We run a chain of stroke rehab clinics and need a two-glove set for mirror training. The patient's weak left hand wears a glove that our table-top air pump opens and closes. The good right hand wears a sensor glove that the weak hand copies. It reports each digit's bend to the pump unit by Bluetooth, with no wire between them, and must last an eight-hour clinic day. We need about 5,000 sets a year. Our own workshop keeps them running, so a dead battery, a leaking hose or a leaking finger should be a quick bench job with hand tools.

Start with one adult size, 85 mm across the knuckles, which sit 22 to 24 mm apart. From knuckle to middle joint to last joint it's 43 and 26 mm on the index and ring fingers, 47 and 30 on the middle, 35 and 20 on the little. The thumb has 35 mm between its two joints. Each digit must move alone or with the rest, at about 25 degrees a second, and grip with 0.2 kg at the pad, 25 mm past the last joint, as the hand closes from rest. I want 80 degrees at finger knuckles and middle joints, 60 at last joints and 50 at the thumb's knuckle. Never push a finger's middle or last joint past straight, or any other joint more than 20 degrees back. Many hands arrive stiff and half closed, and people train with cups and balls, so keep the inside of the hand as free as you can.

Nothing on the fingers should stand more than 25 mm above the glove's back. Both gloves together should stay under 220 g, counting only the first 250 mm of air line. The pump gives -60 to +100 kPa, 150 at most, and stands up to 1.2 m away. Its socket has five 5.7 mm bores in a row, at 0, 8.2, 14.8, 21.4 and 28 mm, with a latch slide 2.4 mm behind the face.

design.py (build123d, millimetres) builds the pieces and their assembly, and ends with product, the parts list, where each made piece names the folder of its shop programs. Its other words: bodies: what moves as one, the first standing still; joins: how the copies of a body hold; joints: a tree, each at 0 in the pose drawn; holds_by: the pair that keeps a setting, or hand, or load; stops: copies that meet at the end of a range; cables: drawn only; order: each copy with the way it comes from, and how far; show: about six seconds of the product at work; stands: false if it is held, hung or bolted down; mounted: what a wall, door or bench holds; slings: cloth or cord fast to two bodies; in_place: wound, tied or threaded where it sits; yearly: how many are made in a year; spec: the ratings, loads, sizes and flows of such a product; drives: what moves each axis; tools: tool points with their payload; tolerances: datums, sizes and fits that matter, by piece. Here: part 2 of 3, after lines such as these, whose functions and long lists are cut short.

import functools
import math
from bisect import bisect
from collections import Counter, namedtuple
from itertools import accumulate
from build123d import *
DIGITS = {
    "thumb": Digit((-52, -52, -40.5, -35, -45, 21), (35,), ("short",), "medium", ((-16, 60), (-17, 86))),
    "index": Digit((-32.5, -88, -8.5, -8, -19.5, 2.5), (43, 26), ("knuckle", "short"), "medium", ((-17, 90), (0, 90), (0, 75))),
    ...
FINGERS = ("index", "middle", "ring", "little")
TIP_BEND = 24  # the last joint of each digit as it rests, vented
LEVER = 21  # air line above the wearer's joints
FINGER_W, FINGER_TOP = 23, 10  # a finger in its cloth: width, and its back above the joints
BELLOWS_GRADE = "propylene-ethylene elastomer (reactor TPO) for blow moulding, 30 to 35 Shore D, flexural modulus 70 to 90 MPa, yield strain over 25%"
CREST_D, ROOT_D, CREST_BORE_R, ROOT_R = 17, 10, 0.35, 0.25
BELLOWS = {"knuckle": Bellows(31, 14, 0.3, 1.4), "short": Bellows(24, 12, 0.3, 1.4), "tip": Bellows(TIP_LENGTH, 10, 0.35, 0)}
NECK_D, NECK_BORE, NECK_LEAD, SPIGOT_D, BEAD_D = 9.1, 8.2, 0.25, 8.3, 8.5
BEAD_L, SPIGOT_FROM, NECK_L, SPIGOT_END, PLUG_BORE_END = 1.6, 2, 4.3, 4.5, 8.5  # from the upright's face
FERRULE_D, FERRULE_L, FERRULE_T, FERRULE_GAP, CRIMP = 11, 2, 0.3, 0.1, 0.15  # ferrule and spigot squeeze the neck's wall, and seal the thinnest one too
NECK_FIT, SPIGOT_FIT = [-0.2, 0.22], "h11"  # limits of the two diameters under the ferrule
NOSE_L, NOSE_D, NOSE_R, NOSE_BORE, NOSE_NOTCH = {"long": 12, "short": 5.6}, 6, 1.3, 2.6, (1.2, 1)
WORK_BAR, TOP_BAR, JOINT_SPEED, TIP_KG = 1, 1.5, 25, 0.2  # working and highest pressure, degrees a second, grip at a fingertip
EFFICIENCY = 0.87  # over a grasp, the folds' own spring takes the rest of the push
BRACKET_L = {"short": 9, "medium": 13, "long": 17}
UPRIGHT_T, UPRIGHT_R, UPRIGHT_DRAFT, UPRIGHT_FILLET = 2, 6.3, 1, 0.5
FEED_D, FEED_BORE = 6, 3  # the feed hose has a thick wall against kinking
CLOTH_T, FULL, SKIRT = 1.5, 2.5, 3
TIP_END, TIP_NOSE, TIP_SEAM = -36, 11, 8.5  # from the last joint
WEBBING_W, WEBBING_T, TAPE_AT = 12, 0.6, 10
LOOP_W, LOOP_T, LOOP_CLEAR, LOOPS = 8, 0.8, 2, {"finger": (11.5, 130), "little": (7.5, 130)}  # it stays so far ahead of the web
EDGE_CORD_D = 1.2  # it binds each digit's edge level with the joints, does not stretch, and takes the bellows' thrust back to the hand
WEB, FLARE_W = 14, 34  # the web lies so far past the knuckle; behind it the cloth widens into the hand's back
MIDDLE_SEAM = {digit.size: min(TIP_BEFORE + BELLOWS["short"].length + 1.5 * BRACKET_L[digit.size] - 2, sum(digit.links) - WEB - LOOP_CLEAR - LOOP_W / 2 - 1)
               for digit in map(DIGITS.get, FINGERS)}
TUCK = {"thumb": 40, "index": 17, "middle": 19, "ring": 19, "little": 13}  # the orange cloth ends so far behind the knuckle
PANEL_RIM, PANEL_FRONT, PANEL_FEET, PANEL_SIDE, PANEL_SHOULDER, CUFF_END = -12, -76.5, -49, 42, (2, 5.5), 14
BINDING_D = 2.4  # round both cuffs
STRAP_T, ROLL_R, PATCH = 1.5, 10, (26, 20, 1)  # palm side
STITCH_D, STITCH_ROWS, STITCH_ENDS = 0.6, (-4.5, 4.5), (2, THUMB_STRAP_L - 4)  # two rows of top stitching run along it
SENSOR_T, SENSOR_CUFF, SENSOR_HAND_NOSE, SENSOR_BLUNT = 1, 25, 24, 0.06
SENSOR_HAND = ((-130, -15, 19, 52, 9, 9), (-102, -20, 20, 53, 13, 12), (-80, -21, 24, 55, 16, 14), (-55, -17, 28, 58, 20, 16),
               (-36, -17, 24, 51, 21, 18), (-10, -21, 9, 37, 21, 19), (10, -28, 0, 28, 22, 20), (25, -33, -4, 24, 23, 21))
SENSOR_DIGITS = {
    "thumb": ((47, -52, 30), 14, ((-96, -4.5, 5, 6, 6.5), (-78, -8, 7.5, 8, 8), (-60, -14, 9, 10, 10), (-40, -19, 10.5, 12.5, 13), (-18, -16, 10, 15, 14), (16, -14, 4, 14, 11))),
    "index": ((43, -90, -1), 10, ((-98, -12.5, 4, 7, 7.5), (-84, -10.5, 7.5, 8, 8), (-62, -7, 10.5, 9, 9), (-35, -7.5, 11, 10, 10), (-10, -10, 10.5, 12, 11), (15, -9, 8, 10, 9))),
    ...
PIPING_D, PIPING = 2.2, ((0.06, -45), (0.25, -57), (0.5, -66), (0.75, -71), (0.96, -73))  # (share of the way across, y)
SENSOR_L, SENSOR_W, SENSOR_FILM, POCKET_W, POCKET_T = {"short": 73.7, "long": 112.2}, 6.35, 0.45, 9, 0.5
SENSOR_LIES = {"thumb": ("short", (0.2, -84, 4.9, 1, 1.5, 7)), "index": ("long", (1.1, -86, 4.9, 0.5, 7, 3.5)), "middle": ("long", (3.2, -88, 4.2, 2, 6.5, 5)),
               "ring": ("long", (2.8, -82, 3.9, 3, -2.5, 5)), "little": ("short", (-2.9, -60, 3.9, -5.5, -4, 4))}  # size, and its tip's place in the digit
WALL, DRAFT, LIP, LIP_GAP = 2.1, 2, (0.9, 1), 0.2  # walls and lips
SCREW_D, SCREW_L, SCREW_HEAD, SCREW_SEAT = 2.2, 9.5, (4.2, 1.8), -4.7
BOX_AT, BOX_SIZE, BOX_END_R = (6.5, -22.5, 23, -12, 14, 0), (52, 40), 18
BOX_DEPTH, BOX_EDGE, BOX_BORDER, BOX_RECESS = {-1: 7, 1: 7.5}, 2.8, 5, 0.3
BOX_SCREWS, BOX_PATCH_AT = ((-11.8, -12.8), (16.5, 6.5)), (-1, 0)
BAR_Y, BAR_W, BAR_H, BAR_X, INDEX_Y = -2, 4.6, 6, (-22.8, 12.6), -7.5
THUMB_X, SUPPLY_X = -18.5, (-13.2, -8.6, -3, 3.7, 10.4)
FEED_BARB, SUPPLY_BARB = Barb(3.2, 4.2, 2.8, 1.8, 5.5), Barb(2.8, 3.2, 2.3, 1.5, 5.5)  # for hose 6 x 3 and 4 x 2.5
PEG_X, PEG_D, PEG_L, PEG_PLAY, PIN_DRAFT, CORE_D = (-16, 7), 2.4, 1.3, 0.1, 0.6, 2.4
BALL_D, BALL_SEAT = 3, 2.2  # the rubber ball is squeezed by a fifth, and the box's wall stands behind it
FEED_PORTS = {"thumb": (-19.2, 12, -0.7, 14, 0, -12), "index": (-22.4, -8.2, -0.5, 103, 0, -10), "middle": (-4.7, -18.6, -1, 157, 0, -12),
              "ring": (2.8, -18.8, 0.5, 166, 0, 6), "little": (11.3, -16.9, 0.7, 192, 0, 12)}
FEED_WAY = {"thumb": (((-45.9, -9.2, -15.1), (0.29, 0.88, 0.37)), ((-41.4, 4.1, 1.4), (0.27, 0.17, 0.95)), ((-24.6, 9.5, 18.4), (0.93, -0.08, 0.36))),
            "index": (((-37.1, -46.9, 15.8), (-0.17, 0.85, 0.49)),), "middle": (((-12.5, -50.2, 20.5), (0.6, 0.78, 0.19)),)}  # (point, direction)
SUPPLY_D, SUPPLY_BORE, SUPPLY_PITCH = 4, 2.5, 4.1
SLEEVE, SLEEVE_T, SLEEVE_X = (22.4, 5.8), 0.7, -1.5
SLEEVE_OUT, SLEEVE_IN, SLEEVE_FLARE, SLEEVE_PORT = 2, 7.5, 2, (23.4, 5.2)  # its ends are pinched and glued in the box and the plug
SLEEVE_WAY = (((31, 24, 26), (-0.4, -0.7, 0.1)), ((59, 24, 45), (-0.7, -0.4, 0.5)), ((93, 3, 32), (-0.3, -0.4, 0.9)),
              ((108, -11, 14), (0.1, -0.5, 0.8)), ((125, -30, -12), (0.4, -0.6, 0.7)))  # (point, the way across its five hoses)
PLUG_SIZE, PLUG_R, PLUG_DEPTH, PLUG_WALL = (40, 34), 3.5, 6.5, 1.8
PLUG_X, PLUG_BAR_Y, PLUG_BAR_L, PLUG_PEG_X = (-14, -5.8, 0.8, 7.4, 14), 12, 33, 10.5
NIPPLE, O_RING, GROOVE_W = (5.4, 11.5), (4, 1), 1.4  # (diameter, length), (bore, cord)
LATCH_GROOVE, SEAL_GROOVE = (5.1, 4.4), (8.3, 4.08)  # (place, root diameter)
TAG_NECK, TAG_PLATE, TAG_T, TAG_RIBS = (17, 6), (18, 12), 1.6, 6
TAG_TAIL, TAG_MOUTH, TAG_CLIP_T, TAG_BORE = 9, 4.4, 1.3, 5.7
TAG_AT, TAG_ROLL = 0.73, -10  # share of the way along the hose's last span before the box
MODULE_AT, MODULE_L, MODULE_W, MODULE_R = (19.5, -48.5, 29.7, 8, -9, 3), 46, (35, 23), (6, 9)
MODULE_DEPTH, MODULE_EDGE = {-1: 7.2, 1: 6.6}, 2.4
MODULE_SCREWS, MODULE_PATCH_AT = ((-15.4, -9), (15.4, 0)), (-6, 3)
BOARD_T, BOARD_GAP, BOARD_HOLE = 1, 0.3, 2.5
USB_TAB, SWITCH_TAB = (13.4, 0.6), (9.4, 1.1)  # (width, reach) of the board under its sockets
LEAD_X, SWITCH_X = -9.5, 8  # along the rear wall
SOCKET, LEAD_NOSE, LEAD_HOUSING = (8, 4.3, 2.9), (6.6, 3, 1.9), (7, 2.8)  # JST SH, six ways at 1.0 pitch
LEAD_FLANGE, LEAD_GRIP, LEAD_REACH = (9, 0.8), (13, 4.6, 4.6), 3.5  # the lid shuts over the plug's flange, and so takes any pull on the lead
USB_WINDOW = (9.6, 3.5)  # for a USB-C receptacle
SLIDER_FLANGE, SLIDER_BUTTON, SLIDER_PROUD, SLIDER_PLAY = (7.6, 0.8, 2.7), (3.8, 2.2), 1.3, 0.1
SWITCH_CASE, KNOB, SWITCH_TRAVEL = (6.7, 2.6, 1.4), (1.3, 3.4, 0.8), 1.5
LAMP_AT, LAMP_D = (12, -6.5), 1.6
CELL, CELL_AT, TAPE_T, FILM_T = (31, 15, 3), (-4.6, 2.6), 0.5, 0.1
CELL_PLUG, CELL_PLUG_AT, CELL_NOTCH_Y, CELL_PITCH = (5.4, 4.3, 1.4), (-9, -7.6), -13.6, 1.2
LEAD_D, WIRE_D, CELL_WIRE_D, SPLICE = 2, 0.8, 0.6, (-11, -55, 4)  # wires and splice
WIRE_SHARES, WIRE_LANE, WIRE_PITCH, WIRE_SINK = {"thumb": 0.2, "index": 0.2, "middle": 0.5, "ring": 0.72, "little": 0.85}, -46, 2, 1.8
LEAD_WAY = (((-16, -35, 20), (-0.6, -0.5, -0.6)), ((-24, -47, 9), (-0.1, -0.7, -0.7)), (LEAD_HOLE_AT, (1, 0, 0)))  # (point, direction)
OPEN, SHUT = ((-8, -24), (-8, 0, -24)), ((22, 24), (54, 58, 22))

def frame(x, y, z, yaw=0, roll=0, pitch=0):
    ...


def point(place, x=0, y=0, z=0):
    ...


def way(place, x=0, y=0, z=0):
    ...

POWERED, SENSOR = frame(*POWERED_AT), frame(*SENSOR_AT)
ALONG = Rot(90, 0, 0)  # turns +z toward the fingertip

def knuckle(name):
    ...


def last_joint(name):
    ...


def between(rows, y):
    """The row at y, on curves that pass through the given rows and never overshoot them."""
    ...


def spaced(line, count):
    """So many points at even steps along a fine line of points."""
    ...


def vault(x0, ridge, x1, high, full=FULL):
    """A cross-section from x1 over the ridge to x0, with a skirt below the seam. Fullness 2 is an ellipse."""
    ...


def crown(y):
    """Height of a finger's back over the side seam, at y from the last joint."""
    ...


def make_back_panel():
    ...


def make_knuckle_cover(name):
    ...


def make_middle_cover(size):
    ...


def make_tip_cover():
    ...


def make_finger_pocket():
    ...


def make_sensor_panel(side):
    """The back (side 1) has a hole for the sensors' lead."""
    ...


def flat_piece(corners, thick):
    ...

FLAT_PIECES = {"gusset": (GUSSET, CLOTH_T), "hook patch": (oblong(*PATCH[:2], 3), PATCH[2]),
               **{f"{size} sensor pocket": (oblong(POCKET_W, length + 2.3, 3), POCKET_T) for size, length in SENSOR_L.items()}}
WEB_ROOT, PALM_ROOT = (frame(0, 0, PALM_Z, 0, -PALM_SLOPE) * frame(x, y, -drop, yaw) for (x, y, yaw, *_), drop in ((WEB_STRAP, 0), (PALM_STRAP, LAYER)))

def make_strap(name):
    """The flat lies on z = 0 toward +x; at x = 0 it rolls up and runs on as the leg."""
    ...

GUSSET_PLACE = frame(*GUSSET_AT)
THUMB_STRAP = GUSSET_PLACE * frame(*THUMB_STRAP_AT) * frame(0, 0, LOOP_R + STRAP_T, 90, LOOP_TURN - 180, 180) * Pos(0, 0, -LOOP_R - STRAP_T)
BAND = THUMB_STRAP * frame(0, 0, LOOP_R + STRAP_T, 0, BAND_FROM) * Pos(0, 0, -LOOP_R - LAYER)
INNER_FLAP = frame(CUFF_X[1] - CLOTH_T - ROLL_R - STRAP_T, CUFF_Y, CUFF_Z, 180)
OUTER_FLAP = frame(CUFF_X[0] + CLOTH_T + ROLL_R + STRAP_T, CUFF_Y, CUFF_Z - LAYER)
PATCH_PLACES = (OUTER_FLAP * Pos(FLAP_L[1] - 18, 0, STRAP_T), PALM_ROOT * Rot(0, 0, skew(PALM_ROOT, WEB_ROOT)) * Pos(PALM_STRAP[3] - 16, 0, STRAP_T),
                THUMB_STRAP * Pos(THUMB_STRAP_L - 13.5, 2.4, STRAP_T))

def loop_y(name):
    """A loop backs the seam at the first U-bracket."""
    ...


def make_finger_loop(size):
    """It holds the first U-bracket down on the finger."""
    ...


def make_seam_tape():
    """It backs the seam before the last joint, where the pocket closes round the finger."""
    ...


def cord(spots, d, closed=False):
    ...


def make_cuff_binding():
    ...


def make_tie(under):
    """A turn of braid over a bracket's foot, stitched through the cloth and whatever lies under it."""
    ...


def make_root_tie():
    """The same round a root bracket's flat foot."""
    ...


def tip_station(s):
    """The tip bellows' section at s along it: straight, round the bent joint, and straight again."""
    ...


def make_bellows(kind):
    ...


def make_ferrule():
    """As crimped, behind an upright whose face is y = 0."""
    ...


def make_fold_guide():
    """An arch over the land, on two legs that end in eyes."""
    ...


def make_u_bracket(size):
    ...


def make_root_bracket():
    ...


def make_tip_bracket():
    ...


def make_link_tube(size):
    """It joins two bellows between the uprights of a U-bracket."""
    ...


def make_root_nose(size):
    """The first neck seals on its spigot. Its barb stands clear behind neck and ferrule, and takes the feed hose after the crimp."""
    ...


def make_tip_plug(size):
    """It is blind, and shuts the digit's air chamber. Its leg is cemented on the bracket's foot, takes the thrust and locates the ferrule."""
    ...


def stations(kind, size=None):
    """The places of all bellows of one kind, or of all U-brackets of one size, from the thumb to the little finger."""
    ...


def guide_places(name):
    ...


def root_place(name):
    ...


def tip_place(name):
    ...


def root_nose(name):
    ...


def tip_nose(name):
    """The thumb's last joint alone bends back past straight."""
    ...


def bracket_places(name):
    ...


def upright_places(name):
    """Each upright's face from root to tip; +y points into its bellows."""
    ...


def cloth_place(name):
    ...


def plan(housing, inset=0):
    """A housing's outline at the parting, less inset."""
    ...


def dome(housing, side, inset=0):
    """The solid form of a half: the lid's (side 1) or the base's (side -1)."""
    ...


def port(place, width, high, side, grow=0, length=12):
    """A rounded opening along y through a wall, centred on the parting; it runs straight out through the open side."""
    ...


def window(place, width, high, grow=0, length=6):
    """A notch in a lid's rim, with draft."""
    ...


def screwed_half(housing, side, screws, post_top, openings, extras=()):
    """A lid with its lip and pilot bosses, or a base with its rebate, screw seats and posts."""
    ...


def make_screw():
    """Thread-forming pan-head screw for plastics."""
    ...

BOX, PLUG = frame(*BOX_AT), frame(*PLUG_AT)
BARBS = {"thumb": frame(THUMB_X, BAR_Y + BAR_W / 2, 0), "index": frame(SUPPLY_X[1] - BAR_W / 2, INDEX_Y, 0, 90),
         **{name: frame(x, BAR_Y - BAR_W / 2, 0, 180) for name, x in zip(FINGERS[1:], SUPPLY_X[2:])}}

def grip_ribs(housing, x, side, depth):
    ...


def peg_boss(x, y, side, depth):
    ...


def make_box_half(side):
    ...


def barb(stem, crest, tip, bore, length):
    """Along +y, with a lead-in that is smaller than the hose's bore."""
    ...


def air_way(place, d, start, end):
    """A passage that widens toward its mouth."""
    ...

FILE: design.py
def pegged_bar(x0, x1, y, pegs, ways, spur=()):
    """It is cored out between its farther-spaced air ways; a spur reaches forward to (x, y)."""
    with BuildPart() as bar:
        with BuildSketch():
            with Locations(((x0 + x1) / 2, y)):
                Rectangle(x1 - x0, BAR_W)
            if spur:
                with Locations((spur[0], y)):
                    Rectangle(BAR_W, y - spur[1] + BAR_W / 2, align=(Align.CENTER, Align.MAX))
        extrude(amount=BAR_H / 2, both=True, taper=0.6)
        with Locations(*[(x, y) for x in pegs]):
            Cylinder(PEG_D / 2, BAR_H + 2 * PEG_L)
        with Locations(*[((a + b) / 2, y) for a, b in zip(ways[1:3], ways[2:4]) if b - a > 6]):
            Cylinder(CORE_D / 2, 2 * BAR_H, mode=Mode.SUBTRACT)
    return bar.part


def coupler_pins(past=1):
    """The air ways, by the side that their core pins leave to. The thumb's cross way is shut by a ball."""
    def feed(name, depth=BAR_W / 2):
        return air_way(BARBS[name], FEED_BARB.bore, -depth, FEED_BARB.length + past)
    ends = [INDEX_Y if name == "index" else BAR_Y for name in DIGITS]
    supplies = [air_way(Pos(x, 0, 0), SUPPLY_BARB.bore, y, BAR_Y + BAR_W / 2 + SUPPLY_BARB.length + past) for x, y in zip(SUPPLY_X, ends)]
    return {"-Y": [feed(name) for name in FINGERS[1:]],
            "-X": [air_way(frame(BAR_X[0], BAR_Y, 0, 90), BALL_SEAT, BAR_X[0] - SUPPLY_X[0] - 1, past), feed("index", BAR_W / 2 + 1)],
            "+Y": [feed("thumb"), *supplies]}


def make_coupler():
    bar, feed, supply = pegged_bar(*BAR_X, BAR_Y, PEG_X, SUPPLY_X, (SUPPLY_X[1], INDEX_Y)), barb(*FEED_BARB), barb(*SUPPLY_BARB)
    with BuildPart() as coupler:
        add(bar)
        for place in BARBS.values():
            add(place * feed)
        with Locations(*[(x, BAR_Y + BAR_W / 2) for x in SUPPLY_X]):
            add(supply)
        for pins in coupler_pins().values():
            add(pins, mode=Mode.SUBTRACT)
    return coupler.part


def make_ball():
    with BuildPart() as ball:
        Sphere(BALL_D / 2)
    return ball.part


def route(stops):
    """A smooth way through (point, direction) pairs."""
    edges = []
    for (a, u), (b, v) in zip(stops, stops[1:]):
        u, v, chord = u.normalized(), v.normalized(), b - a
        reach = chord.length / 3 / math.cos(math.radians(u.get_angle(v)) / 4) ** 2
        straight = u.get_angle(v) < 0.01 and u.get_angle(chord) < 0.01
        edges.append(Edge.make_line(a, b) if straight else Edge.make_bezier(a, a + u * reach, b - v * reach, b))
    return edges


def hose(stops, d, bore=0):
    path = Wire(route(stops))
    with BuildPart() as tube:
        with BuildSketch(Plane(stops[0][0], z_dir=stops[0][1])):
            Circle(d / 2)
            if bore:
                Circle(bore / 2, mode=Mode.SUBTRACT)
        sweep(path=path)
    return tube.part


def stop(place, y, sign=1):
    return point(place, 0, y, 0), way(place, 0, sign, 0)


def feed_stops(name):
    root, end = root_place(name), BOX * BARBS[name]
    loop = [(Vector(p), Vector(d)) for p, d in FEED_WAY.get(name, ())]
    return [stop(root, -SPIGOT_END, -1), stop(root, -SPIGOT_END - FEED_BARB.length, -1), *loop, stop(BOX * frame(*FEED_PORTS[name]), 0, -1), stop(end, FEED_BARB.length, -1), stop(end, 0, -1)]


def make_feed_hose(name):
    return hose(feed_stops(name), FEED_D, FEED_BORE)


def tag_place():
    span = route(feed_stops("thumb"))[-3]
    across = Vector(0, 0, 1).cross(span % TAG_AT)
    return Location(Plane(span @ TAG_AT, across, (span % TAG_AT).cross(across))) * Rot(0, TAG_ROLL, 0)


def make_tag():
    """A ribbed flag with a clip under it that snaps over a hose."""
    ring, pitch, root = FEED_D / 2 + TAG_CLIP_T, TAG_PLATE[0] / (TAG_RIBS + 1), TAG_NECK[0] - TAG_TAIL
    with BuildPart() as tag:
        with BuildSketch(Plane.XZ):
            Circle(ring)
            with Locations((-TAG_TAIL, FEED_D / 2 + 0.1)):
                Rectangle(TAG_NECK[0] + 1, TAG_T, align=(Align.MIN, Align.MIN))
            Circle(TAG_BORE / 2, mode=Mode.SUBTRACT)
            with Locations((0, -1.8)):
                Trapezoid(TAG_MOUTH + 2, 3, 71, align=(Align.CENTER, Align.MAX), mode=Mode.SUBTRACT)
        extrude(amount=TAG_NECK[1] / 2, both=True)
        with BuildSketch(Plane.XZ):
            with Locations((root, FEED_D / 2)):
                Rectangle(TAG_PLATE[0], TAG_T + 0.2, align=(Align.MIN, Align.MIN))
            with Locations(*[(root + (k + 1) * pitch, FEED_D / 2 + TAG_T + 0.2) for k in range(TAG_RIBS)]):
                Rectangle(1.2, 1.2)
        extrude(amount=TAG_PLATE[1] / 2, both=True, taper=0.6)
    return tag.part


@functools.cache
def sleeve_stations():
    """Planes along the supply line, three to a span: z runs along it and x across its five hoses."""
    spots = [point(BOX, SLEEVE_X, BOX_SIZE[1] / 2 + SLEEVE_OUT, 0), *(Vector(p) for p, _ in SLEEVE_WAY), point(PLUG, 0, -PLUG_SIZE[1] / 2 - SLEEVE_OUT, 0)]
    ways = [way(BOX, 0, 1, 0), *(b - a for a, b in zip(spots, spots[2:])), way(PLUG, 0, 1, 0)]
    wides = [way(BOX, 1, 0, 0), *(Vector(w) for _, w in SLEEVE_WAY), way(PLUG, 1, 0, 0)]
    planes = []
    for span, a, b in zip(route(list(zip(spots, ways))), wides, wides[1:]):
        for t in (0, 1 / 3, 2 / 3, 1)[bool(planes):]:
            wide, along = a.normalized() * (1 - t) + b.normalized() * t, span % t
            planes.append(Plane(span @ t, wide - along * wide.dot(along), along))
    return planes


def sleeved_stops(k):
    """One hose's way through the sleeve."""
    planes = sleeve_stations()
    spots = [plane.origin + plane.x_dir * (k - 2) * SUPPLY_PITCH for plane in planes]
    ways = [planes[0].z_dir, *((b - p).normalized() + (p - a).normalized() for a, p, b in zip(spots, spots[1:], spots[2:])), planes[-1].z_dir]
    return list(zip(spots, ways))


def make_sleeve():
    """It lies over the two outer hoses."""
    planes = []
    for left, right in zip(route(sleeved_stops(0)), route(sleeved_stops(4))):
        for t in (0, 1 / 3, 2 / 3, 1)[bool(planes):]:
            wide, along = (right @ t - left @ t).normalized(), left % t + right % t
            planes.append(Plane((left @ t + right @ t) / 2, wide, along - wide * along.dot(wide)))
    def section(plane, inset, flare=0):
        with BuildSketch() as slot:
            SlotOverall(SLEEVE[0] + flare - 2 * inset, SLEEVE[1] - 2 * inset)
        return plane * slot.wire()
    def tube(inset, past):
        ends = [[section(plane, inset), section(plane.offset(out * (SLEEVE_IN + past)), inset, SLEEVE_FLARE)] for plane, out in ((planes[0], -1), (planes[-1], 1))]
        return [Solid.make_loft(sections) for sections in ([section(plane, inset) for plane in planes], *ends)]
    outside, inside = tube(0, 0), tube(SLEEVE_T, 1)
    with BuildPart() as sleeve:
        add(outside)
        add(inside, mode=Mode.SUBTRACT)
    return sleeve.part


def make_supply_hose(k):
    start, end = BOX * Pos(SUPPLY_X[k], BAR_Y + BAR_W / 2, 0), PLUG * Pos(PLUG_X[k], PLUG_BAR_Y - BAR_W / 2, 0)
    return hose([stop(start, 0), stop(start, SUPPLY_BARB.length), *sleeved_stops(k), stop(end, -SUPPLY_BARB.length), stop(end, 0)], SUPPLY_D, SUPPLY_BORE)


def plug_ports(grow=0, length=0):
    return [port(frame(0, 4 - PLUG_SIZE[1] / 2, 0, 180), *SLEEVE_PORT, 1, grow, 6 + length),
            port(Pos(0, PLUG_SIZE[1] / 2 - 2.5, 0), PLUG_X[-1] - PLUG_X[0] + NIPPLE[0] + 0.4, NIPPLE[0] + 0.4, 1, grow, 4 + length)]


def make_plug_shell():
    """Two of them, glued face to face, grip the sleeve, the hoses and the insert."""
    outside, room, ports = dome("plug", 1), dome("plug", 1, PLUG_WALL), plug_ports()
    bosses = [*(peg_boss(x, PLUG_BAR_Y, 1, PLUG_DEPTH - PLUG_WALL) for x in (-PLUG_PEG_X, PLUG_PEG_X)), *grip_ribs("plug", 0, 1, PLUG_DEPTH - PLUG_WALL)]
    with BuildPart() as shell:
        add(outside)
        add([room, *ports], mode=Mode.SUBTRACT)
        add(bosses)
    return shell.part


def insert_pins(past=1):
    return {"+Y": [air_way(Pos(x, PLUG_BAR_Y, 0), 2, 0, BAR_W / 2 + NIPPLE[1] + past) for x in PLUG_X],
            "-Y": [air_way(frame(x, PLUG_BAR_Y, 0, 180), SUPPLY_BARB.bore, 0, BAR_W / 2 + SUPPLY_BARB.length + past) for x in PLUG_X]}


def make_plug_insert():
    bar, supply = pegged_bar(-PLUG_BAR_L / 2, PLUG_BAR_L / 2, PLUG_BAR_Y, (-PLUG_PEG_X, PLUG_PEG_X), PLUG_X), barb(*SUPPLY_BARB)
    r, length = NIPPLE[0] / 2, NIPPLE[1]
    grooves = [(d / 2, at + side * GROOVE_W / 2) for at, root in (LATCH_GROOVE, SEAL_GROOVE) for d, side in ((NIPPLE[0], -1), (root, -1), (root, 1), (NIPPLE[0], 1))]
    with BuildPart() as insert:
        add(bar)
        for x in PLUG_X:
            add(frame(x, PLUG_BAR_Y - BAR_W / 2, 0, 180) * supply)
            with BuildSketch(Pos(x, PLUG_BAR_Y + BAR_W / 2, 0)):
                Polygon((0, -0.1), (r, -0.1), *grooves, (r, length - 0.5), (r - 0.5, length), (0, length), align=None)
            revolve(axis=Axis((x, 0, 0), (0, 1, 0)))
        for pins in insert_pins().values():
            add(pins, mode=Mode.SUBTRACT)
    return insert.part


def make_o_ring():
    with BuildPart() as ring:
        Torus(sum(O_RING) / 2, O_RING[1] / 2)
    return ring.part


# ---------------------------------------------------------------- sensor glove's fittings

MODULE = frame(*MODULE_AT)
REAR_WALL = frame(0, sum(MODULE_W) / 4, 0, -math.degrees(math.atan2(MODULE_W[0] - MODULE_W[1], 2 * MODULE_L)))  # +y points out
LEAD, SWITCH, USB = REAR_WALL * Pos(LEAD_X, 0, 0), REAR_WALL * Pos(SWITCH_X, 0, 0), frame(-MODULE_L / 2, 0.5, 0, 90)
SOCKET_PLACE = LEAD * Pos(0, -WALL - BOARD_GAP - 0.8, 0)
SWITCH_PLACE = SWITCH * Pos(0, -WALL, 0)
LEAD_PLUG = SOCKET_PLACE * Pos(0, 0, SOCKET[2] / 2)
SLIDER = SWITCH_PLACE * Pos(-SWITCH_TRAVEL / 2, 0, 0)
CELL_PLACE = frame(*CELL_AT, WALL - MODULE_DEPTH[-1], 180)


def on_sensor_back(share, y, lift=0):
    """A point over the back of the sensor glove's hand, so far across from the thumb's seam."""
    x0, ridge, x1, high, _ = between(SENSOR_HAND, y)
    line = spaced(vault(x0, ridge, x1, high)[1:-1], 101)
    (xa, za), (x, z), (xb, zb) = line[round(share * 100) - 1:round(share * 100) + 2]
    return Vector(x, y, z) + Vector(zb - za, 0, xa - xb).normalized() * lift


def make_piping():
    return cord([on_sensor_back(k / 100, between(PIPING, k / 100)[0], PIPING_D / 2 - 0.15) for k in range(6, 97, 6)], PIPING_D)


def make_cuff_hem():
    _, x0, ridge, x1, back, palm = SENSOR_HAND[-1]
    over, under = (spaced(vault(x0 + SENSOR_T / 2, ridge, x1 - SENSOR_T / 2, high - SENSOR_T / 2)[1:-1], 17) for high in (back, palm))
    return cord([Vector(x, SENSOR_CUFF + BINDING_D / 2 - 0.15, z) for x, z in (*over, *((x, -z) for x, z in under[-2:0:-1]))], BINDING_D, closed=True)


def sensor_place(name):
    """The middle of a sensor's upper face, under the back of its digit. Film and pocket follow the cloth, but are drawn straight"""
    (x, y, yaw), (size, tip) = SENSOR_DIGITS[name][0], SENSOR_LIES[name]
    return frame(x, y, 0, yaw) * frame(*tip) * Pos(0, SENSOR_L[size] / 2, 0)


def sensor_places(size):
    return [SENSOR * sensor_place(name) for name in DIGITS if SENSOR_LIES[name][0] == size]


def make_bend_sensor(size):
    with BuildPart() as sensor:
        Box(SENSOR_W, SENSOR_L[size], SENSOR_FILM, align=(Align.CENTER, Align.CENTER, Align.MAX))
        fillet(sensor.edges().filter_by(Axis.Z).group_by(Axis.Y)[0], 3)
    return sensor.part


def module_windows(grow=0, length=0):
    """Notches through the wall, and the pocket for the slider's flange."""
    run = SWITCH_TRAVEL + 4 * SLIDER_PLAY
    sizes = ((LEAD, (LEAD_HOUSING[0] + 0.4, LEAD_HOUSING[1] + 0.3)), (SWITCH, (SLIDER_BUTTON[0] + run, SLIDER_BUTTON[1] + 3 * SLIDER_PLAY)),
             (USB, USB_WINDOW), (USB, (USB_TAB[0] + 0.4, 0)))
    pocket = window(SWITCH_PLACE * Pos(0, -0.5, 0), SWITCH_TAB[0] + 0.4, SLIDER_FLANGE[2] + 3 * SLIDER_PLAY, grow, 0.5 + SLIDER_FLANGE[1] + 2 * SLIDER_PLAY + grow)
    return [*(window(place * Pos(0, -WALL - 0.5, 0), *size, grow, 4 + length) for place, size in sizes), pocket]


def lamp_hole(grow=0):
    return Solid.make_cylinder(LAMP_D / 2 + grow, WALL + 1, Plane((*LAMP_AT, MODULE_DEPTH[1] - WALL)))


def make_module_half(side):
    return screwed_half("module", side, MODULE_SCREWS, -BOARD_T, [*module_windows(), lamp_hole()] if side > 0 else [])


def board_outline():
    inside = plan("module", WALL + BOARD_GAP)
    with BuildSketch() as outline:
        add(inside)
        for place, (width, reach) in ((USB, USB_TAB), (SWITCH, SWITCH_TAB)):
            with Locations(place * Pos(0, -WALL - BOARD_GAP, 0)):
                RectangleRounded(width, 2 * reach, 0.5)
        with Locations((CELL_PLUG_AT[0], CELL_NOTCH_Y)):
            RectangleRounded(5, 5, 1, mode=Mode.SUBTRACT)  # way for the cell's leads
    return outline.sketch


def make_board():
    outline = board_outline()
    with BuildPart() as board:
        extrude(outline, BOARD_T, dir=(0, 0, 1))
        with Locations(*MODULE_SCREWS):
            Cylinder(BOARD_HOLE / 2, 4 * BOARD_T, mode=Mode.SUBTRACT)
    return board.part


def make_cell():
    """Pouch cell with its protection board under tape at +x."""
    with BuildPart() as cell:
        Box(*CELL, align=(Align.CENTER, Align.CENTER, Align.MIN))
        fillet(cell.edges().filter_by(Axis.X), 0.9)
    return cell.part


def make_cell_tape():
    with BuildPart() as tape:
        Box(CELL[0] - 8, CELL[1] - 5, TAPE_T, align=(Align.CENTER, Align.CENTER, Align.MIN))
    return tape.part


def make_cell_film():
    """It keeps the cell from the board's test pads."""
    with BuildPart() as film:
        Box(CELL[0], CELL[1] - 1, FILM_T, align=(Align.CENTER, Align.CENTER, Align.MIN))
    return film.part


def make_switch_case():
    """Side-operated slide switch; its knob runs in a slot."""
    with BuildPart() as case:
        Box(*SWITCH_CASE, align=(Align.CENTER, Align.MAX, Align.MIN))
        with Locations((0, -0.9, SWITCH_CASE[2] / 2)):
            Box(KNOB[0] + SWITCH_TRAVEL, 2, KNOB[2] + 0.1, mode=Mode.SUBTRACT)
    return case.part


def make_switch_knob():
    with BuildPart() as knob:
        with Locations((0, -1.85, SWITCH_CASE[2] / 2)):
            Box(*KNOB, align=(Align.CENTER, Align.MIN, Align.CENTER))
    return knob.part


def make_slider():
    """Its fork is pressed down over the switch's knob."""
    with BuildPart() as slider:
        with BuildSketch(Plane.XY.offset(SLIDER_PLAY)):
            with Locations((0, SLIDER_PLAY)):
                Rectangle(*SLIDER_FLANGE[:2], align=(Align.CENTER, Align.MIN))
        extrude(amount=SLIDER_FLANGE[2], taper=1)
        with BuildSketch(Plane.XY.offset(SLIDER_PLAY)):
            with Locations((0, 0.5)):
                Rectangle(SLIDER_BUTTON[0], WALL + SLIDER_PROUD - 0.5, align=(Align.CENTER, Align.MIN))
        extrude(amount=SLIDER_BUTTON[1], taper=1)
        Box(KNOB[0] - 0.04, KNOB[1], SWITCH_CASE[2] + KNOB[2] + 2 * SLIDER_PLAY, mode=Mode.SUBTRACT)
    return slider.part


def make_cell_plug():
    """The cell's plug and its socket as one block; only the socket is soldered, and the plug lifts out"""
    with BuildPart() as plug:
        Box(*CELL_PLUG, align=(Align.CENTER, Align.CENTER, Align.MIN))
    return plug.part


def make_lead_socket():
    with BuildPart() as socket:
        Box(*SOCKET, align=(Align.CENTER, Align.MAX, Align.MIN))
        with Locations((0, 0, SOCKET[2] / 2)):
            Box(LEAD_NOSE[0] - 0.04, 2 * LEAD_NOSE[1], LEAD_NOSE[2] - 0.04, mode=Mode.SUBTRACT)
    return socket.part


def make_lead_plug():
    """A crimp housing in an angled boot: the lead leaves its grip toward -x."""
    with BuildPart() as plug:
        with Locations((LEAD_HOUSING[0] / 2 + 1.2, LEAD_REACH, 0)):
            Box(*LEAD_GRIP, align=(Align.MAX, Align.MIN, Align.CENTER))
        fillet(plug.edges(), 0.8)
        Box(LEAD_HOUSING[0], LEAD_REACH + 1, LEAD_HOUSING[1], align=(Align.CENTER, Align.MIN, Align.CENTER))
        Box(*LEAD_FLANGE, LEAD_HOUSING[1], align=(Align.CENTER, Align.MIN, Align.CENTER))
        Box(*LEAD_NOSE, align=(Align.CENTER, Align.MAX, Align.CENTER))
    return plug.part


if __name__ == "__main__":
    tip_cover, pocket, middle_cover = make_tip_cover(), make_finger_pocket(), make_middle_cover("medium")
    bellows = {kind: make_bellows(kind) for kind in BELLOWS}
    brackets = {size: make_u_bracket(size) for size in BRACKET_L}
    tubes = {size: make_link_tube(size) for size in BRACKET_L}
    root_bracket, tip_bracket = make_root_bracket(), make_tip_bracket()
    root_noses, tip_plugs = ({size: make(size) for size in NOSE_L} for make in (make_root_nose, make_tip_plug))
    tie, tip_tie, root_tie, guide, ferrule = make_tie(LOOP_T), make_tie(0), make_root_tie(), make_fold_guide(), make_ferrule()
    finger_loop, seam_tape, hook_patch = make_finger_loop("finger"), make_seam_tape(), flat_piece(*FLAT_PIECES["hook patch"])
    sensors = {size: make_bend_sensor(size) for size in SENSOR_L}
    sensor_pockets = {size: flat_piece(*FLAT_PIECES[f"{size} sensor pocket"]) for size in SENSOR_L}
    screw, plug_shell, o_ring = make_screw(), make_plug_shell(), make_o_ring()
    assembly = Compound(children=[
        POWERED * Pos(0, 0, PANEL_RIM) * make_back_panel(),  # Back panel-1
        cloth_place("thumb") * make_knuckle_cover("thumb"),  # Thumb cover-1
        cloth_place("index") * make_knuckle_cover("index"),  # Index cover-1
        cloth_place("middle") * make_knuckle_cover("middle"),  # Middle finger cover-1
        cloth_place("ring") * make_knuckle_cover("ring"),  # Ring finger cover-1
        cloth_place("little") * make_knuckle_cover("little"),  # Little finger cover-1
        *[cloth_place(name) * middle_cover for name in ("index", "ring")],  # Middle joint cover
        cloth_place("middle") * make_middle_cover("long"),  # Long joint cover-1
        cloth_place("little") * make_middle_cover("short"),  # Short joint cover-1
        *[cloth_place(name) * tip_cover for name in DIGITS],  # Fingertip cover
        *[cloth_place(name) * Rot(0, 180, 0) * pocket for name in DIGITS],  # Finger pocket
        *[POWERED * last_joint(name) * Pos(0, loop_y(name), 0) * finger_loop for name in ("index", "middle", "ring")],  # Finger loop
        POWERED * last_joint("little") * Pos(0, loop_y("little"), 0) * make_finger_loop("little"),  # Little finger loop-1
        *[POWERED * last_joint(name) * Pos(0, TAPE_AT, 0) * seam_tape for name in DIGITS],  # Seam tape
        POWERED * Pos(0, 0, PANEL_RIM) * make_cuff_binding(),  # Cuff binding-1
        *[place * bellows["knuckle"] for place in stations("knuckle")],  # Knuckle bellows
        *[place * bellows["short"] for place in stations("short")],  # Short bellows
        *[place * bellows["tip"] for place in stations("tip")],  # Tip bellows
        *[place * brackets["short"] for place in stations("bracket", "short")],  # Short U-bracket
        *[place * brackets["medium"] for place in stations("bracket", "medium")],  # Medium U-bracket
        *[place * brackets["long"] for place in stations("bracket", "long")],  # Long U-bracket
        *[place * tubes["short"] for place in stations("bracket", "short")],  # Short link tube
        *[place * tubes["medium"] for place in stations("bracket", "medium")],  # Medium link tube
        *[place * tubes["long"] for place in stations("bracket", "long")],  # Long link tube
        *[POWERED * root_place(name) * root_bracket for name in DIGITS],  # Root bracket
        *[POWERED * tip_place(name) * tip_bracket for name in DIGITS],  # Tip bracket
        *[POWERED * root_place(name) * root_noses["long"] for name in DIGITS if root_nose(name) == "long"],  # Long root nose
        *[POWERED * root_place(name) * root_noses["short"] for name in DIGITS if root_nose(name) == "short"],  # Short root nose
        *[POWERED * tip_place(name) * tip_plugs["long"] for name in FINGERS],  # Long tip plug
        POWERED * tip_place("thumb") * tip_plugs["short"],  # Short tip plug-1
        *[POWERED * place * ferrule for name in DIGITS for place in upright_places(name)],  # Ferrule
        *[POWERED * place * guide for name in DIGITS for place in guide_places(name)],  # Fold guide
        *[POWERED * place * Pos(0, -BRACKET_L[digit.size] / 2, 0) * tie for name, digit in DIGITS.items() for place in bracket_places(name)],  # Tie
        *[POWERED * tip_place(name) * Pos(0, -2 * UPRIGHT_T, 0) * tip_tie for name in DIGITS],  # Tip tie
        *[POWERED * root_place(name) * Pos(0, -2 * UPRIGHT_T, 0) * root_tie for name in DIGITS],  # Root tie
        POWERED * GUSSET_PLACE * Pos(0, 0, -CLOTH_T) * flat_piece(*FLAT_PIECES["gusset"]),  # Thumb gusset-1
        POWERED * THUMB_STRAP * make_strap("thumb strap"),  # Thumb strap-1
        POWERED * BAND * make_strap("loop patch"),  # Loop patch-1
        POWERED * INNER_FLAP * make_strap("inner cuff flap"),  # Inner cuff flap-1
        POWERED * OUTER_FLAP * make_strap("outer cuff flap"),  # Outer cuff flap-1
        POWERED * WEB_ROOT * make_strap("web strap"),  # Web strap-1
        POWERED * PALM_ROOT * make_strap("palm strap"),  # Palm strap-1
        *[POWERED * place * hook_patch for place in PATCH_PLACES],  # Hook patch
        POWERED * BOX * Pos(*BOX_PATCH_AT, -BOX_DEPTH[-1] - PATCH[2]) * hook_patch,  # Hook patch-4

        SENSOR * MODULE * Pos(*MODULE_PATCH_AT, -MODULE_DEPTH[-1] - PATCH[2]) * hook_patch,  # Hook patch-5
        SENSOR * MODULE * Pos(*MODULE_PATCH_AT, -MODULE_DEPTH[-1] - 2 * PATCH[2]) * hook_patch,  # Loop pad-1
        POWERED * BOX * make_box_half(-1),  # Junction box base-1
        POWERED * BOX * make_box_half(1),  # Junction box lid-1
        *[place * Pos(x, y, SCREW_SEAT) * Rot(180, 0, 0) * screw for place, spots in ((POWERED * BOX, BOX_SCREWS), (SENSOR * MODULE, MODULE_SCREWS)) for x, y in spots],  # Screw
        POWERED * BOX * make_coupler(),  # Hose coupler-1
        POWERED * BOX * Pos(BAR_X[0] + BALL_D / 2, BAR_Y, 0) * make_ball(),  # Sealing ball-1
        POWERED * make_feed_hose("thumb"),  # Thumb feed hose-1
        POWERED * make_feed_hose("index"),  # Index feed hose-1
        POWERED * make_feed_hose("middle"),  # Middle feed hose-1
        POWERED * make_feed_hose("ring"),  # Ring feed hose-1
        POWERED * make_feed_hose("little"),  # Little feed hose-1
        POWERED * tag_place() * make_tag(),  # Hose tag-1
        POWERED * make_supply_hose(0),  # Thumb supply hose-1
        POWERED * make_supply_hose(1),  # Index supply hose-1
        POWERED * make_supply_hose(2),  # Middle supply hose-1
        POWERED * make_supply_hose(3),  # Ring supply hose-1
        POWERED * make_supply_hose(4),  # Little supply hose-1
        POWERED * make_sleeve(),  # Hose sleeve-1
        *[POWERED * PLUG * Rot(0, turn, 0) * plug_shell for turn in (0, 180)],  # Plug shell
        POWERED * PLUG * make_plug_insert(),  # Plug insert-1
        *[POWERED * PLUG * Pos(x, PLUG_BAR_Y + BAR_W / 2 + SEAL_GROOVE[0], 0) * ALONG * o_ring for x in PLUG_X],  # O-ring
        SENSOR * make_piping(),  # Piping-1
        SENSOR * make_cuff_hem(),  # Cuff hem-1
        *[place * sensors["short"] for place in sensor_places("short")],  # Bend sensor
        *[place * sensors["long"] for place in sensor_places("long")],  # Long bend sensor
        *[place * Pos(0, 0, -SENSOR_FILM - POCKET_T) * sensor_pockets["short"] for place in sensor_places("short")],  # Sensor pocket
        *[place * Pos(0, 0, -SENSOR_FILM - POCKET_T) * sensor_pockets["long"] for place in sensor_places("long")],  # Long sensor pocket
        SENSOR * MODULE * make_module_half(-1),  # Module base-1
        SENSOR * MODULE * make_module_half(1),  # Module lid-1
        SENSOR * MODULE * Pos(0, 0, -BOARD_T) * make_board(),  # Radio board-1
        SENSOR * MODULE * CELL_PLACE * make_cell_tape(),  # Cell tape-1
        SENSOR * MODULE * CELL_PLACE * Pos(0, 0, TAPE_T) * make_cell(),  # Lithium cell-1
        SENSOR * MODULE * CELL_PLACE * Pos(0, 0, TAPE_T + CELL[2]) * make_cell_film(),  # Cell film-1
        SENSOR * MODULE * Pos(*CELL_PLUG_AT) * make_cell_plug(),  # Cell plug-1
        SENSOR * MODULE * SWITCH_PLACE * make_switch_case(),  # Switch case-1
        SENSOR * MODULE * SLIDER * make_switch_knob(),  # Switch knob-1
        SENSOR * MODULE * SLIDER * make_slider(),  # Switch slider-1
        SENSOR * MODULE * SOCKET_PLACE * make_lead_socket(),  # Lead socket-1
        SENSOR * MODULE * LEAD_PLUG * make_lead_plug(),  # Lead plug-1
        SENSOR * make_sensor_panel(1),  # Sensor glove back-1
        SENSOR * Rot(0, 180, 0) * make_sensor_panel(-1),  # Sensor glove palm-1
    ])


# ---------------------------------------------------------------- the product

def xyz(vector):
    return [round(v, 3) for v in vector]


def made(name, material, finish, **more):
    return {name: {"folder": name.lower().replace(" ", "_").replace("-", "_"), "material": material, "finish": finish, **more}}


def bought(name, what, material, finish, **more):
    return {name: {"bought": what, "material": material, "finish": finish, **more}}


ORANGE, BLACK_CLOTH, BLACK = "#f8a51c fabric", "#1c1d21 fabric", "#17171a plastic"
COVERS = dict(zip(DIGITS, ("Thumb cover", "Index cover", "Middle finger cover", "Ring finger cover", "Little finger cover")))
JOINT_COVERS = {"short": "Short joint cover", "medium": "Middle joint cover", "long": "Long joint cover"}
SENSOR_NAMES = {"short": ("Bend sensor", "Sensor pocket"), "long": ("Long bend sensor", "Long sensor pocket")}
PIECES = {}
for entry in (
    *(made(name, "fabric", ORANGE, flexible=True) for name in (*COVERS.values(), *JOINT_COVERS.values(), "Fingertip cover")),
    *(made(name, "fabric", ORANGE) for name in ("Finger pocket", "Thumb gusset", "Thumb strap", "Palm strap")),
    *(made(name, "fabric", BLACK_CLOTH) for name in ("Back panel", "Loop patch", "Inner cuff flap", "Outer cuff flap", "Web strap", "Hook patch", "Sensor pocket", "Long sensor pocket")),
    made("Loop pad", "fabric", "#2c2e33 fabric", folder="hook_patch"),
    *(made(name, "fabric", "#2c2e33 fabric") for name in ("Sensor glove back", "Sensor glove palm")),
    *(made(f"{kind.title()} bellows", "PP elastomer", BLACK, flexible=True, grade=BELLOWS_GRADE) for kind in BELLOWS),
    *(made(f"{size.title()} U-bracket", "ABS", BLACK) for size in BRACKET_L),
    *(made(f"{size.title()} link tube", "ABS", BLACK) for size in BRACKET_L),
    *(made(f"{size.title()} root nose", "PA6", "white plastic") for size in NOSE_L),
    *(made(f"{size.title()} tip plug", "ABS", BLACK) for size in NOSE_L),
    *(made(name, "ABS", BLACK) for name in ("Root bracket", "Tip bracket")),
    *(made(name, "ABS", "#303135 plastic") for name in ("Junction box base", "Junction box lid", "Module base", "Module lid", "Plug shell")),
    *(made(name, "PA6", "white plastic") for name in ("Hose coupler", "Plug insert", "Hose tag")),
    *(made(name, "PA6", BLACK) for name in ("Fold guide", "Switch slider")),
    made("Radio board", "FR4", "green plastic"),
    *(bought(name, "nylon braid 2 x 0.4", "fabric", BLACK_CLOTH) for name in ("Tie", "Tip tie", "Root tie")),
    bought("Finger loop", "back-to-back hook-and-loop tape 8 x 0.8, 93 long, for girths of 55 to 78", "fabric", ORANGE),
    bought("Little finger loop", "back-to-back hook-and-loop tape 8 x 0.8, 83 long, for girths of 46 to 68", "fabric", ORANGE),
    bought("Seam tape", "polyester webbing 12 x 0.6", "fabric", ORANGE),
    bought("Cuff binding", "elastic binding cord 2.4", "fabric", BLACK_CLOTH),
    bought("Cuff hem", "elastic binding cord 2.4", "fabric", "#2c2e33 fabric"),
    bought("Ferrule", "flanged crimp ferrule, bore 9.6 x 2, wall 0.3", "stainless steel 304", "stainless steel"),
    *(bought(f"{name.title()} feed hose", "silicone hose 6 x 3, 60 Shore A", "silicone", BLACK, tube=FEED_D) for name in DIGITS),
    *(bought(f"{name.title()} supply hose", "TPU air hose 4 x 2.5", "TPU", BLACK, tube=SUPPLY_D) for name in DIGITS),
    bought("Hose sleeve", "braided polyester sleeving, 20 flat", "fabric", BLACK_CLOTH),
    bought("Piping", "polyester piping cord 2.2", "fabric", "#2f45c8 fabric"),
    bought("Bend sensor", "resistive film bend sensor 2.2 inch, 25 to 100 kOhm", "PET", "#b07a2a plastic", flexible=True, grams=0.3),
    bought("Long bend sensor", "resistive film bend sensor 4.5 inch, 10 to 60 kOhm", "PET", "#b07a2a plastic", flexible=True, grams=0.5),
    bought("Lithium cell", "lithium polymer cell 301530, 3.7 V 110 mAh, with protection board, thermistor and plug", "aluminium 1050-H14", "aluminium", grams=2.6),
    bought("Cell film", "polyester insulating tape 0.1", "PET", "#d9b420 plastic"),
    bought("Cell tape", "double-sided foam tape 0.5", "foam", "white plastic"),
    *(bought(f"Switch {part}", "slide switch PCM12, 6 V 0.3 A, with detent", "PA6", BLACK) for part in ("case", "knob")),
    bought("Cell plug", "keyed plug and socket, 3 ways at 1.2 pitch, 2 A", "PA6", "white plastic", grams=0.05),
    bought("Lead socket", "keyed side-entry socket, 6 ways at 1.0 pitch, 1 A", "PA6", "white plastic", grams=0.1),
    bought("Lead plug", "keyed crimp plug SHR-06V-S-B, 6 ways at 1.0 pitch, 1 A, with an angled boot moulded on its lead", "PA6", "#c9cacc plastic", grams=0.4),
    {"Screw": {"bought": f"TAPPING {SCREW_D}x{SCREW_L}"}},
    bought("Sealing ball", f"rubber valve ball, {BALL_D} mm, NBR 70", "rubber NBR", "black rubber"),
    bought("O-ring", f"ORING {O_RING[0]}x{O_RING[1]}", "rubber NBR", "black rubber"),
):
    PIECES.update(entry)

copies = Counter()


def take(piece):
    copies[piece] += 1
    return f"{piece}-{copies[piece]}"


def put(names, place, *direction, travel=40):
    return {"put": [names] if isinstance(names, str) else list(names), "from": xyz(way(place, *direction)), "travel": travel}


def stop_on(body, place, spot, direction=None):
    return [body, xyz(point(place, *spot)), *([xyz(way(place, *direction))] if direction else [])]


def edge_cord(name, links):
    """From the hand along one edge of a digit, round its tip and back along the other."""
    cloth, joint, half = cloth_place(name), sum(DIGITS[name].links), (FINGER_W + EDGE_CORD_D) / 2
    seams = [(links[1], max(joint - WEB, TIP_SEAM + 6)), *([(links[1], MIDDLE_SEAM[DIGITS[name].size] - 4)] if name in FINGERS else []),
             (links[-2], TIP_SEAM), (links[-1], -TIP_SEAM), (links[-1], TIP_END + TIP_NOSE)]
    def edge(side):
        root = joint + TUCK[name] - 2
        rise = 0 if (name, side) in (("thumb", -1), ("index", -1), ("little", 1)) else 0.6 * crown(root)
        return [stop_on(body, cloth, (side * half, y, z), (0, side, 0)) for body, y, z in (("hand", root, rise), *((body, y, 0) for body, y in seams))]
    return {"d": EDGE_CORD_D, "finish": "#e8920f fabric", "through": [*edge(-1), stop_on(links[-1], cloth, (0, TIP_END - EDGE_CORD_D / 2, 0), (1, 0, 0)), *edge(1)[::-1]]}


# Torque = pressure x the folds' mean area x lever. It is rated as the mean of a grasp: 0.29 N m from straight, 0.21 at 58 degrees, and 0.11 at 88, where
# the folds' own spring takes most of it. Vacuum opens with 0.17 N m, helped by that spring, and lifts no load but the finger
# The hinges are the wearer's joints, and "flexes" names the cloth that bends with each. A digit has one air chamber, so its
# joints, listed as drives of their own, move together; each drive is a bellows that pushes against the edge cords of that cloth
PISTON = math.pi / 4 * ((CREST_D + ROOT_D) / 2 - BELLOWS["short"].wall) ** 2
TORQUE_A_BAR = EFFICIENCY * 0.1 * PISTON * LEVER / 1000
bodies, joins, joints, stops, slings, drives, tools, flows, cords = {"hand": []}, [], [], [], [], [], [], [], []
sewing, actuators, fitting, tying = [], [], [], []
for k, (name, digit) in enumerate(DIGITS.items()):
    base, cloth = POWERED * knuckle(name), cloth_place(name)
    finger = name != "thumb"
    joint_names = [f"{name} {joint}" for joint in (("knuckle", "middle joint", "last joint") if finger else ("knuckle", "last joint"))]
    links = ["hand", *(f"{name} {link}" for link in (("proximal", "middle", "distal") if finger else ("proximal", "distal")))]
    covers = [take(COVERS[name]), *([take(JOINT_COVERS[digit.size])] if finger else []), take("Fingertip cover")]
    backings = [*([take("Little finger loop" if name == "little" else "Finger loop")] if finger else []), take("Seam tape")]
    folds = [take(f"{kind.title()} bellows") for kind in (*digit.bellows, "tip")]
    feet = [take("Root bracket"), *(take(f"{digit.size.title()} U-bracket") for _ in digit.bellows), take("Tip bracket")]
    noses = [take(f"{root_nose(name).title()} root nose"), *(take(f"{digit.size.title()} link tube") for _ in digit.bellows), take(f"{tip_nose(name).title()} tip plug")]
    ferrules = [[take("Ferrule") for _ in range(1 if foot in (feet[0], feet[-1]) else 2)] for foot in feet]
    ties = [take("Root tie"), *(take("Tie") for _ in digit.bellows), take("Tip tie")]
    guides = [take("Fold guide") for _ in digit.bellows]
    finger_pocket, feed, supply = take("Finger pocket"), f"{name.title()} feed hose-1", f"{name.title()} supply hose-1"
    root_cloth = "Back panel-1" if finger else covers[0]
    bodies["hand"] += [feet[0], folds[0], noses[0], *ferrules[0], ties[0]]
    for j, (joint, reach) in enumerate(zip(joint_names, (0, *accumulate(digit.links)))):
        span = [angle - TIP_BEND * (joint == joint_names[-1]) for angle in digit.ranges[j]]
        bodies[links[j + 1]] = [covers[j], feet[j + 1], ties[j + 1], noses[j + 1], *ferrules[j + 1], *folds[j + 1:j + 2], *backings[j:j + 1]]
        joints.append({"name": joint, "type": "hinge", "on": links[j], "moves": links[j + 1], "at": xyz(point(base, 0, -reach, 0)),
                       "axis": xyz(way(base, 1)), "range": span, "flexes": covers[j]})
        stops.append({"joint": joint, "at": span[0], "between": noses[j:j + 2]})
        slings.append([folds[j], links[j], links[j + 1]])  # a bellows is fast to a bracket on each link, but stretches and pushes
        drives.append({"joint": joint, "by": [folds[j], covers[j]], "rated": round(WORK_BAR * TORQUE_A_BAR, 2),
                       "peak": round(TOP_BAR * TORQUE_A_BAR, 2), "speed": JOINT_SPEED})
        under = 0 if joint == "little knuckle" else 1  # the little finger's seam and loop lie just ahead of its bracket
        joins += [[ferrules[j][-1], folds[j], "crimp"], [ferrules[j + 1][0], folds[j], "crimp"], *([folds[j], nose, "crimp"] for nose in noses[j:j + 2]),
                  *([feet[j + 1], cover, "glue"] for cover in covers[j:j + 1 + under]), [ties[j + 1], feet[j + 1], "tie"],
                  *([ties[j + 1], piece, "sew"] for piece in (covers[j], *backings[j:j + under])),
                  *([backing, cover, "sew"] for backing in backings[j:j + 1] for cover in covers[j:j + 2])]
    for guide, link in zip(guides, links if finger else links[1:]):  # a finger's guides stand behind their joints, the thumb's ahead
        bodies[link].append(guide)
    bodies[links[-2]].append(finger_pocket)
    slings.append([finger_pocket, links[-2], links[-1]])
    joins += [[covers[0], "Back panel-1" if finger else "Thumb gusset-1", "sew"], [feet[0], root_cloth, "glue"], [ties[0], feet[0], "tie"], [ties[0], root_cloth, "sew"],
              *([a, b, "sew"] for a, b in zip(covers, covers[1:])), *([finger_pocket, cover, "sew"] for cover in covers[-2:]),
              [noses[-1], feet[-1], "glue"], *([[ties[0], "Thumb gusset-1", "sew"]] if not finger else []),
              *([guide, cover, "sew"] for guide, cover in zip(guides, covers)), *([guide, bellows, "snap"] for guide, bellows in zip(guides, folds)),
              [feed, noses[0], "press"], [feed, "Hose coupler-1", "press"], [supply, "Hose coupler-1", "press"], [supply, "Plug insert-1", "press"]]
    cords.append(edge_cord(name, links))
    tools.append({"on": covers[-1], "at": xyz(point(cloth, 0, TIP_END + TIP_NOSE, 0)), "payload_kg": TIP_KG})
    flows.append({"of": "air", "bar": WORK_BAR, "bore": 1.5, "in": xyz(point(POWERED * PLUG, PLUG_X[k], PLUG_BAR_Y + NIPPLE[1], 0)),
                  "out": xyz(point(POWERED * tip_place(name), 0, BEAD_L, 0))})
    sewing += [put(covers[0], cloth, 0, 0, -1), *(put(cover, cloth, 0, -1, 0) for cover in covers[1:]), put(backings, base, 0, 0, -1), put(finger_pocket, cloth, 0, 0, -1)]
    # Each bracket takes its ferrules. From the root to the tip, a neck goes through eye and ferrule, takes its nose and is crimped
    faces = [POWERED * place for place in (root_place(name), *bracket_places(name), tip_place(name))]
    actuators += [{"group": f"{foot} set", "steps": [{"put": [foot]}, put(rings, face, 0, 0, 1)]} for foot, rings, face in zip(feet, ferrules, faces)]
    steps = [{"put": [f"@{feet[0]} set"]}, put(folds[0], base, 0, -1, 0), put(noses[0], base, 0, 1, 0)]
    for j, face in enumerate(faces[1:], 1):
        steps += [put(piece, face, 0, -1, 0) for piece in (f"@{feet[j]} set", noses[j], *folds[j:j + 1])]
    actuators.append({"group": f"{name} actuator", "steps": steps})
    fitting.append({"put": [f"@{name} actuator"], "path": [xyz(way(base, 0, -7, 0)), xyz(way(base, 0, 0, 50))]})
    tying += [{"put": ties, "in_place": "tied"}, put(guides, base, 0, 0, 1, travel=20)]

ON_BOX, ON_PLUG, ON_MODULE = POWERED * BOX, POWERED * PLUG, SENSOR * MODULE
SENSORS, POCKETS = ([take(SENSOR_NAMES[SENSOR_LIES[name][0]][k]) for name in DIGITS] for k in (0, 1))


def sensor_wire(k, name):
    """From a sensor's tail under the back of the glove to the splice at the lead's end."""
    tail, lane = sensor_place(name) * Pos(0, SENSOR_L[SENSOR_LIES[name][0]] / 2, -SENSOR_FILM / 2), WIRE_LANE - k * WIRE_PITCH
    spots = [tail.position, *(on_sensor_back(s / 100, lane, -WIRE_SINK) for s in range(round(100 * WIRE_SHARES[name]) + 12, 85, 12)), Vector(SPLICE)]
    ways = [way(tail, 0, 1, 0), *(b - a for a, b in zip(spots, spots[2:])), spots[-1] - spots[-2]]
    return {"d": WIRE_D, "finish": "grey rubber", "through": [stop_on("hand", SENSOR, xyz(p), xyz(w.normalized())) for p, w in zip(spots, ways)]}


def cell_wire(k, colour):
    """From the cell's protection board round the radio board's edge into its plug."""
    x, low = CELL_PLUG_AT[0] + k * CELL_PITCH, WALL - MODULE_DEPTH[-1] + TAPE_T + CELL[2] / 2
    return {"d": CELL_WIRE_D, "finish": f"{colour} rubber", "through": [
        stop_on("hand", ON_MODULE, (x, CELL_AT[1] - CELL[1] / 2, low), (0, -1, 0)), stop_on("hand", ON_MODULE, (x, CELL_NOTCH_Y + 3.5, low), (0, -1, 0)),
        stop_on("hand", ON_MODULE, (x, CELL_NOTCH_Y + 1.5, -1), (0, 0, 1)), stop_on("hand", ON_MODULE, (x, CELL_PLUG_AT[1] - CELL_PLUG[1] / 2, CELL_PLUG[2] / 2), (0, 1, 0))]}


def under_ferrules(d, fit, *faces):
    """The limits of a neck or spigot, behind each of these uprights' faces."""
    return {"features": [{"at": xyz(point(face, d / 2, -UPRIGHT_T - FERRULE_L / 2, 0)), "size": fit} for face in faces]}


def pose(closed):
    """Every joint's angle, with the named digits closed and the others open."""
    return {joint["name"]: angle for name in DIGITS for joint, angle in zip(
        (j for j in joints if j["name"].startswith(name)), (SHUT if name in closed else OPEN)[name != "thumb"])}


product = {
    "name": "Pneumatic hand rehabilitation glove with its sensor glove",
    "yearly": 5000,
    "pieces": PIECES,
    "bodies": {**bodies, "switch knob": ["Switch knob-1", "Switch slider-1"]},
    "joins": [
        *joins,
        *([name, "Back panel-1", "sew"] for name in ("Thumb gusset-1", "Inner cuff flap-1", "Outer cuff flap-1", "Palm strap-1", "Cuff binding-1")),
        ["Web strap-1", "Index cover-1", "sew"], ["Thumb strap-1", "Thumb gusset-1", "sew"], ["Loop patch-1", "Thumb strap-1", "sew"],
        ["Hook patch-1", "Outer cuff flap-1", "sew"], ["Hook patch-2", "Palm strap-1", "sew"], ["Hook patch-3", "Thumb strap-1", "sew"],
        ["Hook patch-4", "Junction box base-1", "glue"], ["Hook patch-5", "Module base-1", "glue"], ["Loop pad-1", "Sensor glove back-1", "sew"],
        # These five are hook and loop, not glue, and peel open: to put the glove on, and to reach the housings' screws
        *([f"Hook patch-{k}", f"{loops}-1", "glue"] for k, loops in enumerate(("Inner cuff flap", "Web strap", "Back panel", "Back panel", "Loop pad"), 1)),
        ["Sealing ball-1", "Hose coupler-1", "press"], ["Hose tag-1", "Thumb feed hose-1", "snap"],
        *(["Hose sleeve-1", half, "glue"] for half in ("Junction box base-1", "Plug shell-1", "Plug shell-2")), ["Plug shell-1", "Plug shell-2", "glue"],
        *([name, "Sensor glove back-1", "sew"] for name in ("Sensor glove palm-1", "Piping-1", "Cuff hem-1")), ["Cuff hem-1", "Sensor glove palm-1", "sew"],
        *([pocket, "Sensor glove back-1", "sew"] for pocket in POCKETS),
        *([sensor, pocket, "glue"] for sensor, pocket in zip(SENSORS, POCKETS)),  # at its tail only, so that it slides as the finger bends
        ["Cell tape-1", "Module base-1", "glue"], ["Lithium cell-1", "Cell tape-1", "glue"], ["Cell film-1", "Lithium cell-1", "glue"],
        *([name, "Radio board-1", "solder"] for name in ("Cell plug-1", "Switch case-1", "Lead socket-1")), ["Lead plug-1", "Lead socket-1", "press"],
        ["Switch slider-1", "Switch knob-1", "press"],
    ],
    "joints": [*joints, {"name": "power switch", "type": "slide", "on": "hand", "moves": "switch knob", "at": xyz(point(ON_MODULE * SWITCH_PLACE)),
                         "axis": xyz(way(ON_MODULE * SWITCH, 1)), "range": [0, SWITCH_TRAVEL], "holds_by": ["Switch knob-1", "Switch case-1"]}],
    "stops": [*stops, *({"joint": "power switch", "at": end, "between": ["Switch knob-1", "Switch case-1"]} for end in (0, SWITCH_TRAVEL))],
    "slings": [*slings, ["Thumb gusset-1", "hand", "thumb proximal"]],
    "drives": drives,
    "tools": tools,
    "tolerances": {
        **{f"{kind.title()} bellows": under_ferrules(NECK_D, NECK_FIT, Rot(0, 0, 180), tip_station(length) if kind == "tip" else Pos(0, -length, 0))
           for kind, (length, *_) in BELLOWS.items()},
        **{f"{size.title()} link tube": under_ferrules(SPIGOT_D, SPIGOT_FIT, Pos(), *([frame(0, -length, 0, 180)] if length > 2 * SPIGOT_END else []))
           for size, length in BRACKET_L.items()},
        **{f"{size.title()} {end}": under_ferrules(SPIGOT_D, SPIGOT_FIT, Pos()) for size in NOSE_L for end in ("root nose", "tip plug")},
    },
    # Air: the pump unit, which is left out, gives -0.6 to +1 bar, and 1.5 at most, to each digit through the five-way plug; it holds the valves and the stop key.
    # USB 5 V, 55 mA: USB-C receptacle to the charger. Cell 3.7 V, 110 mAh: plus, minus and thermistor to the board, then the slide switch.
    # 3.0 V, 10 mA: regulator to the radio module, its lamp and five dividers. Each bend sensor reaches an analogue input
    # of the radio module by a twin wire and the six-core lead (five signals and a common return).
    "cables": [
        cell_wire(-1, "red"), cell_wire(0, "black"), cell_wire(1, "white"),
        *(sensor_wire(k, name) for k, name in enumerate(DIGITS)),
        {"d": LEAD_D, "finish": "#9a9ca0 rubber", "through": [
            stop_on("hand", ON_MODULE * LEAD_PLUG, (LEAD_HOUSING[0] / 2 + 1.2 - LEAD_GRIP[0], LEAD_REACH + LEAD_GRIP[1] / 2, 0), (-1, 0, 0)),
            *(stop_on("hand", SENSOR, spot, direction) for spot, direction in LEAD_WAY), stop_on("hand", SENSOR, SPLICE, (1, 0, 0.3))]},
        *cords,
        *({"d": STITCH_D, "finish": "#e8920f fabric", "through": [stop_on("hand", POWERED * THUMB_STRAP, (x, y, -STITCH_D / 2), (1, 0, 0)) for x in STITCH_ENDS]} for y in STITCH_ROWS),
    ],
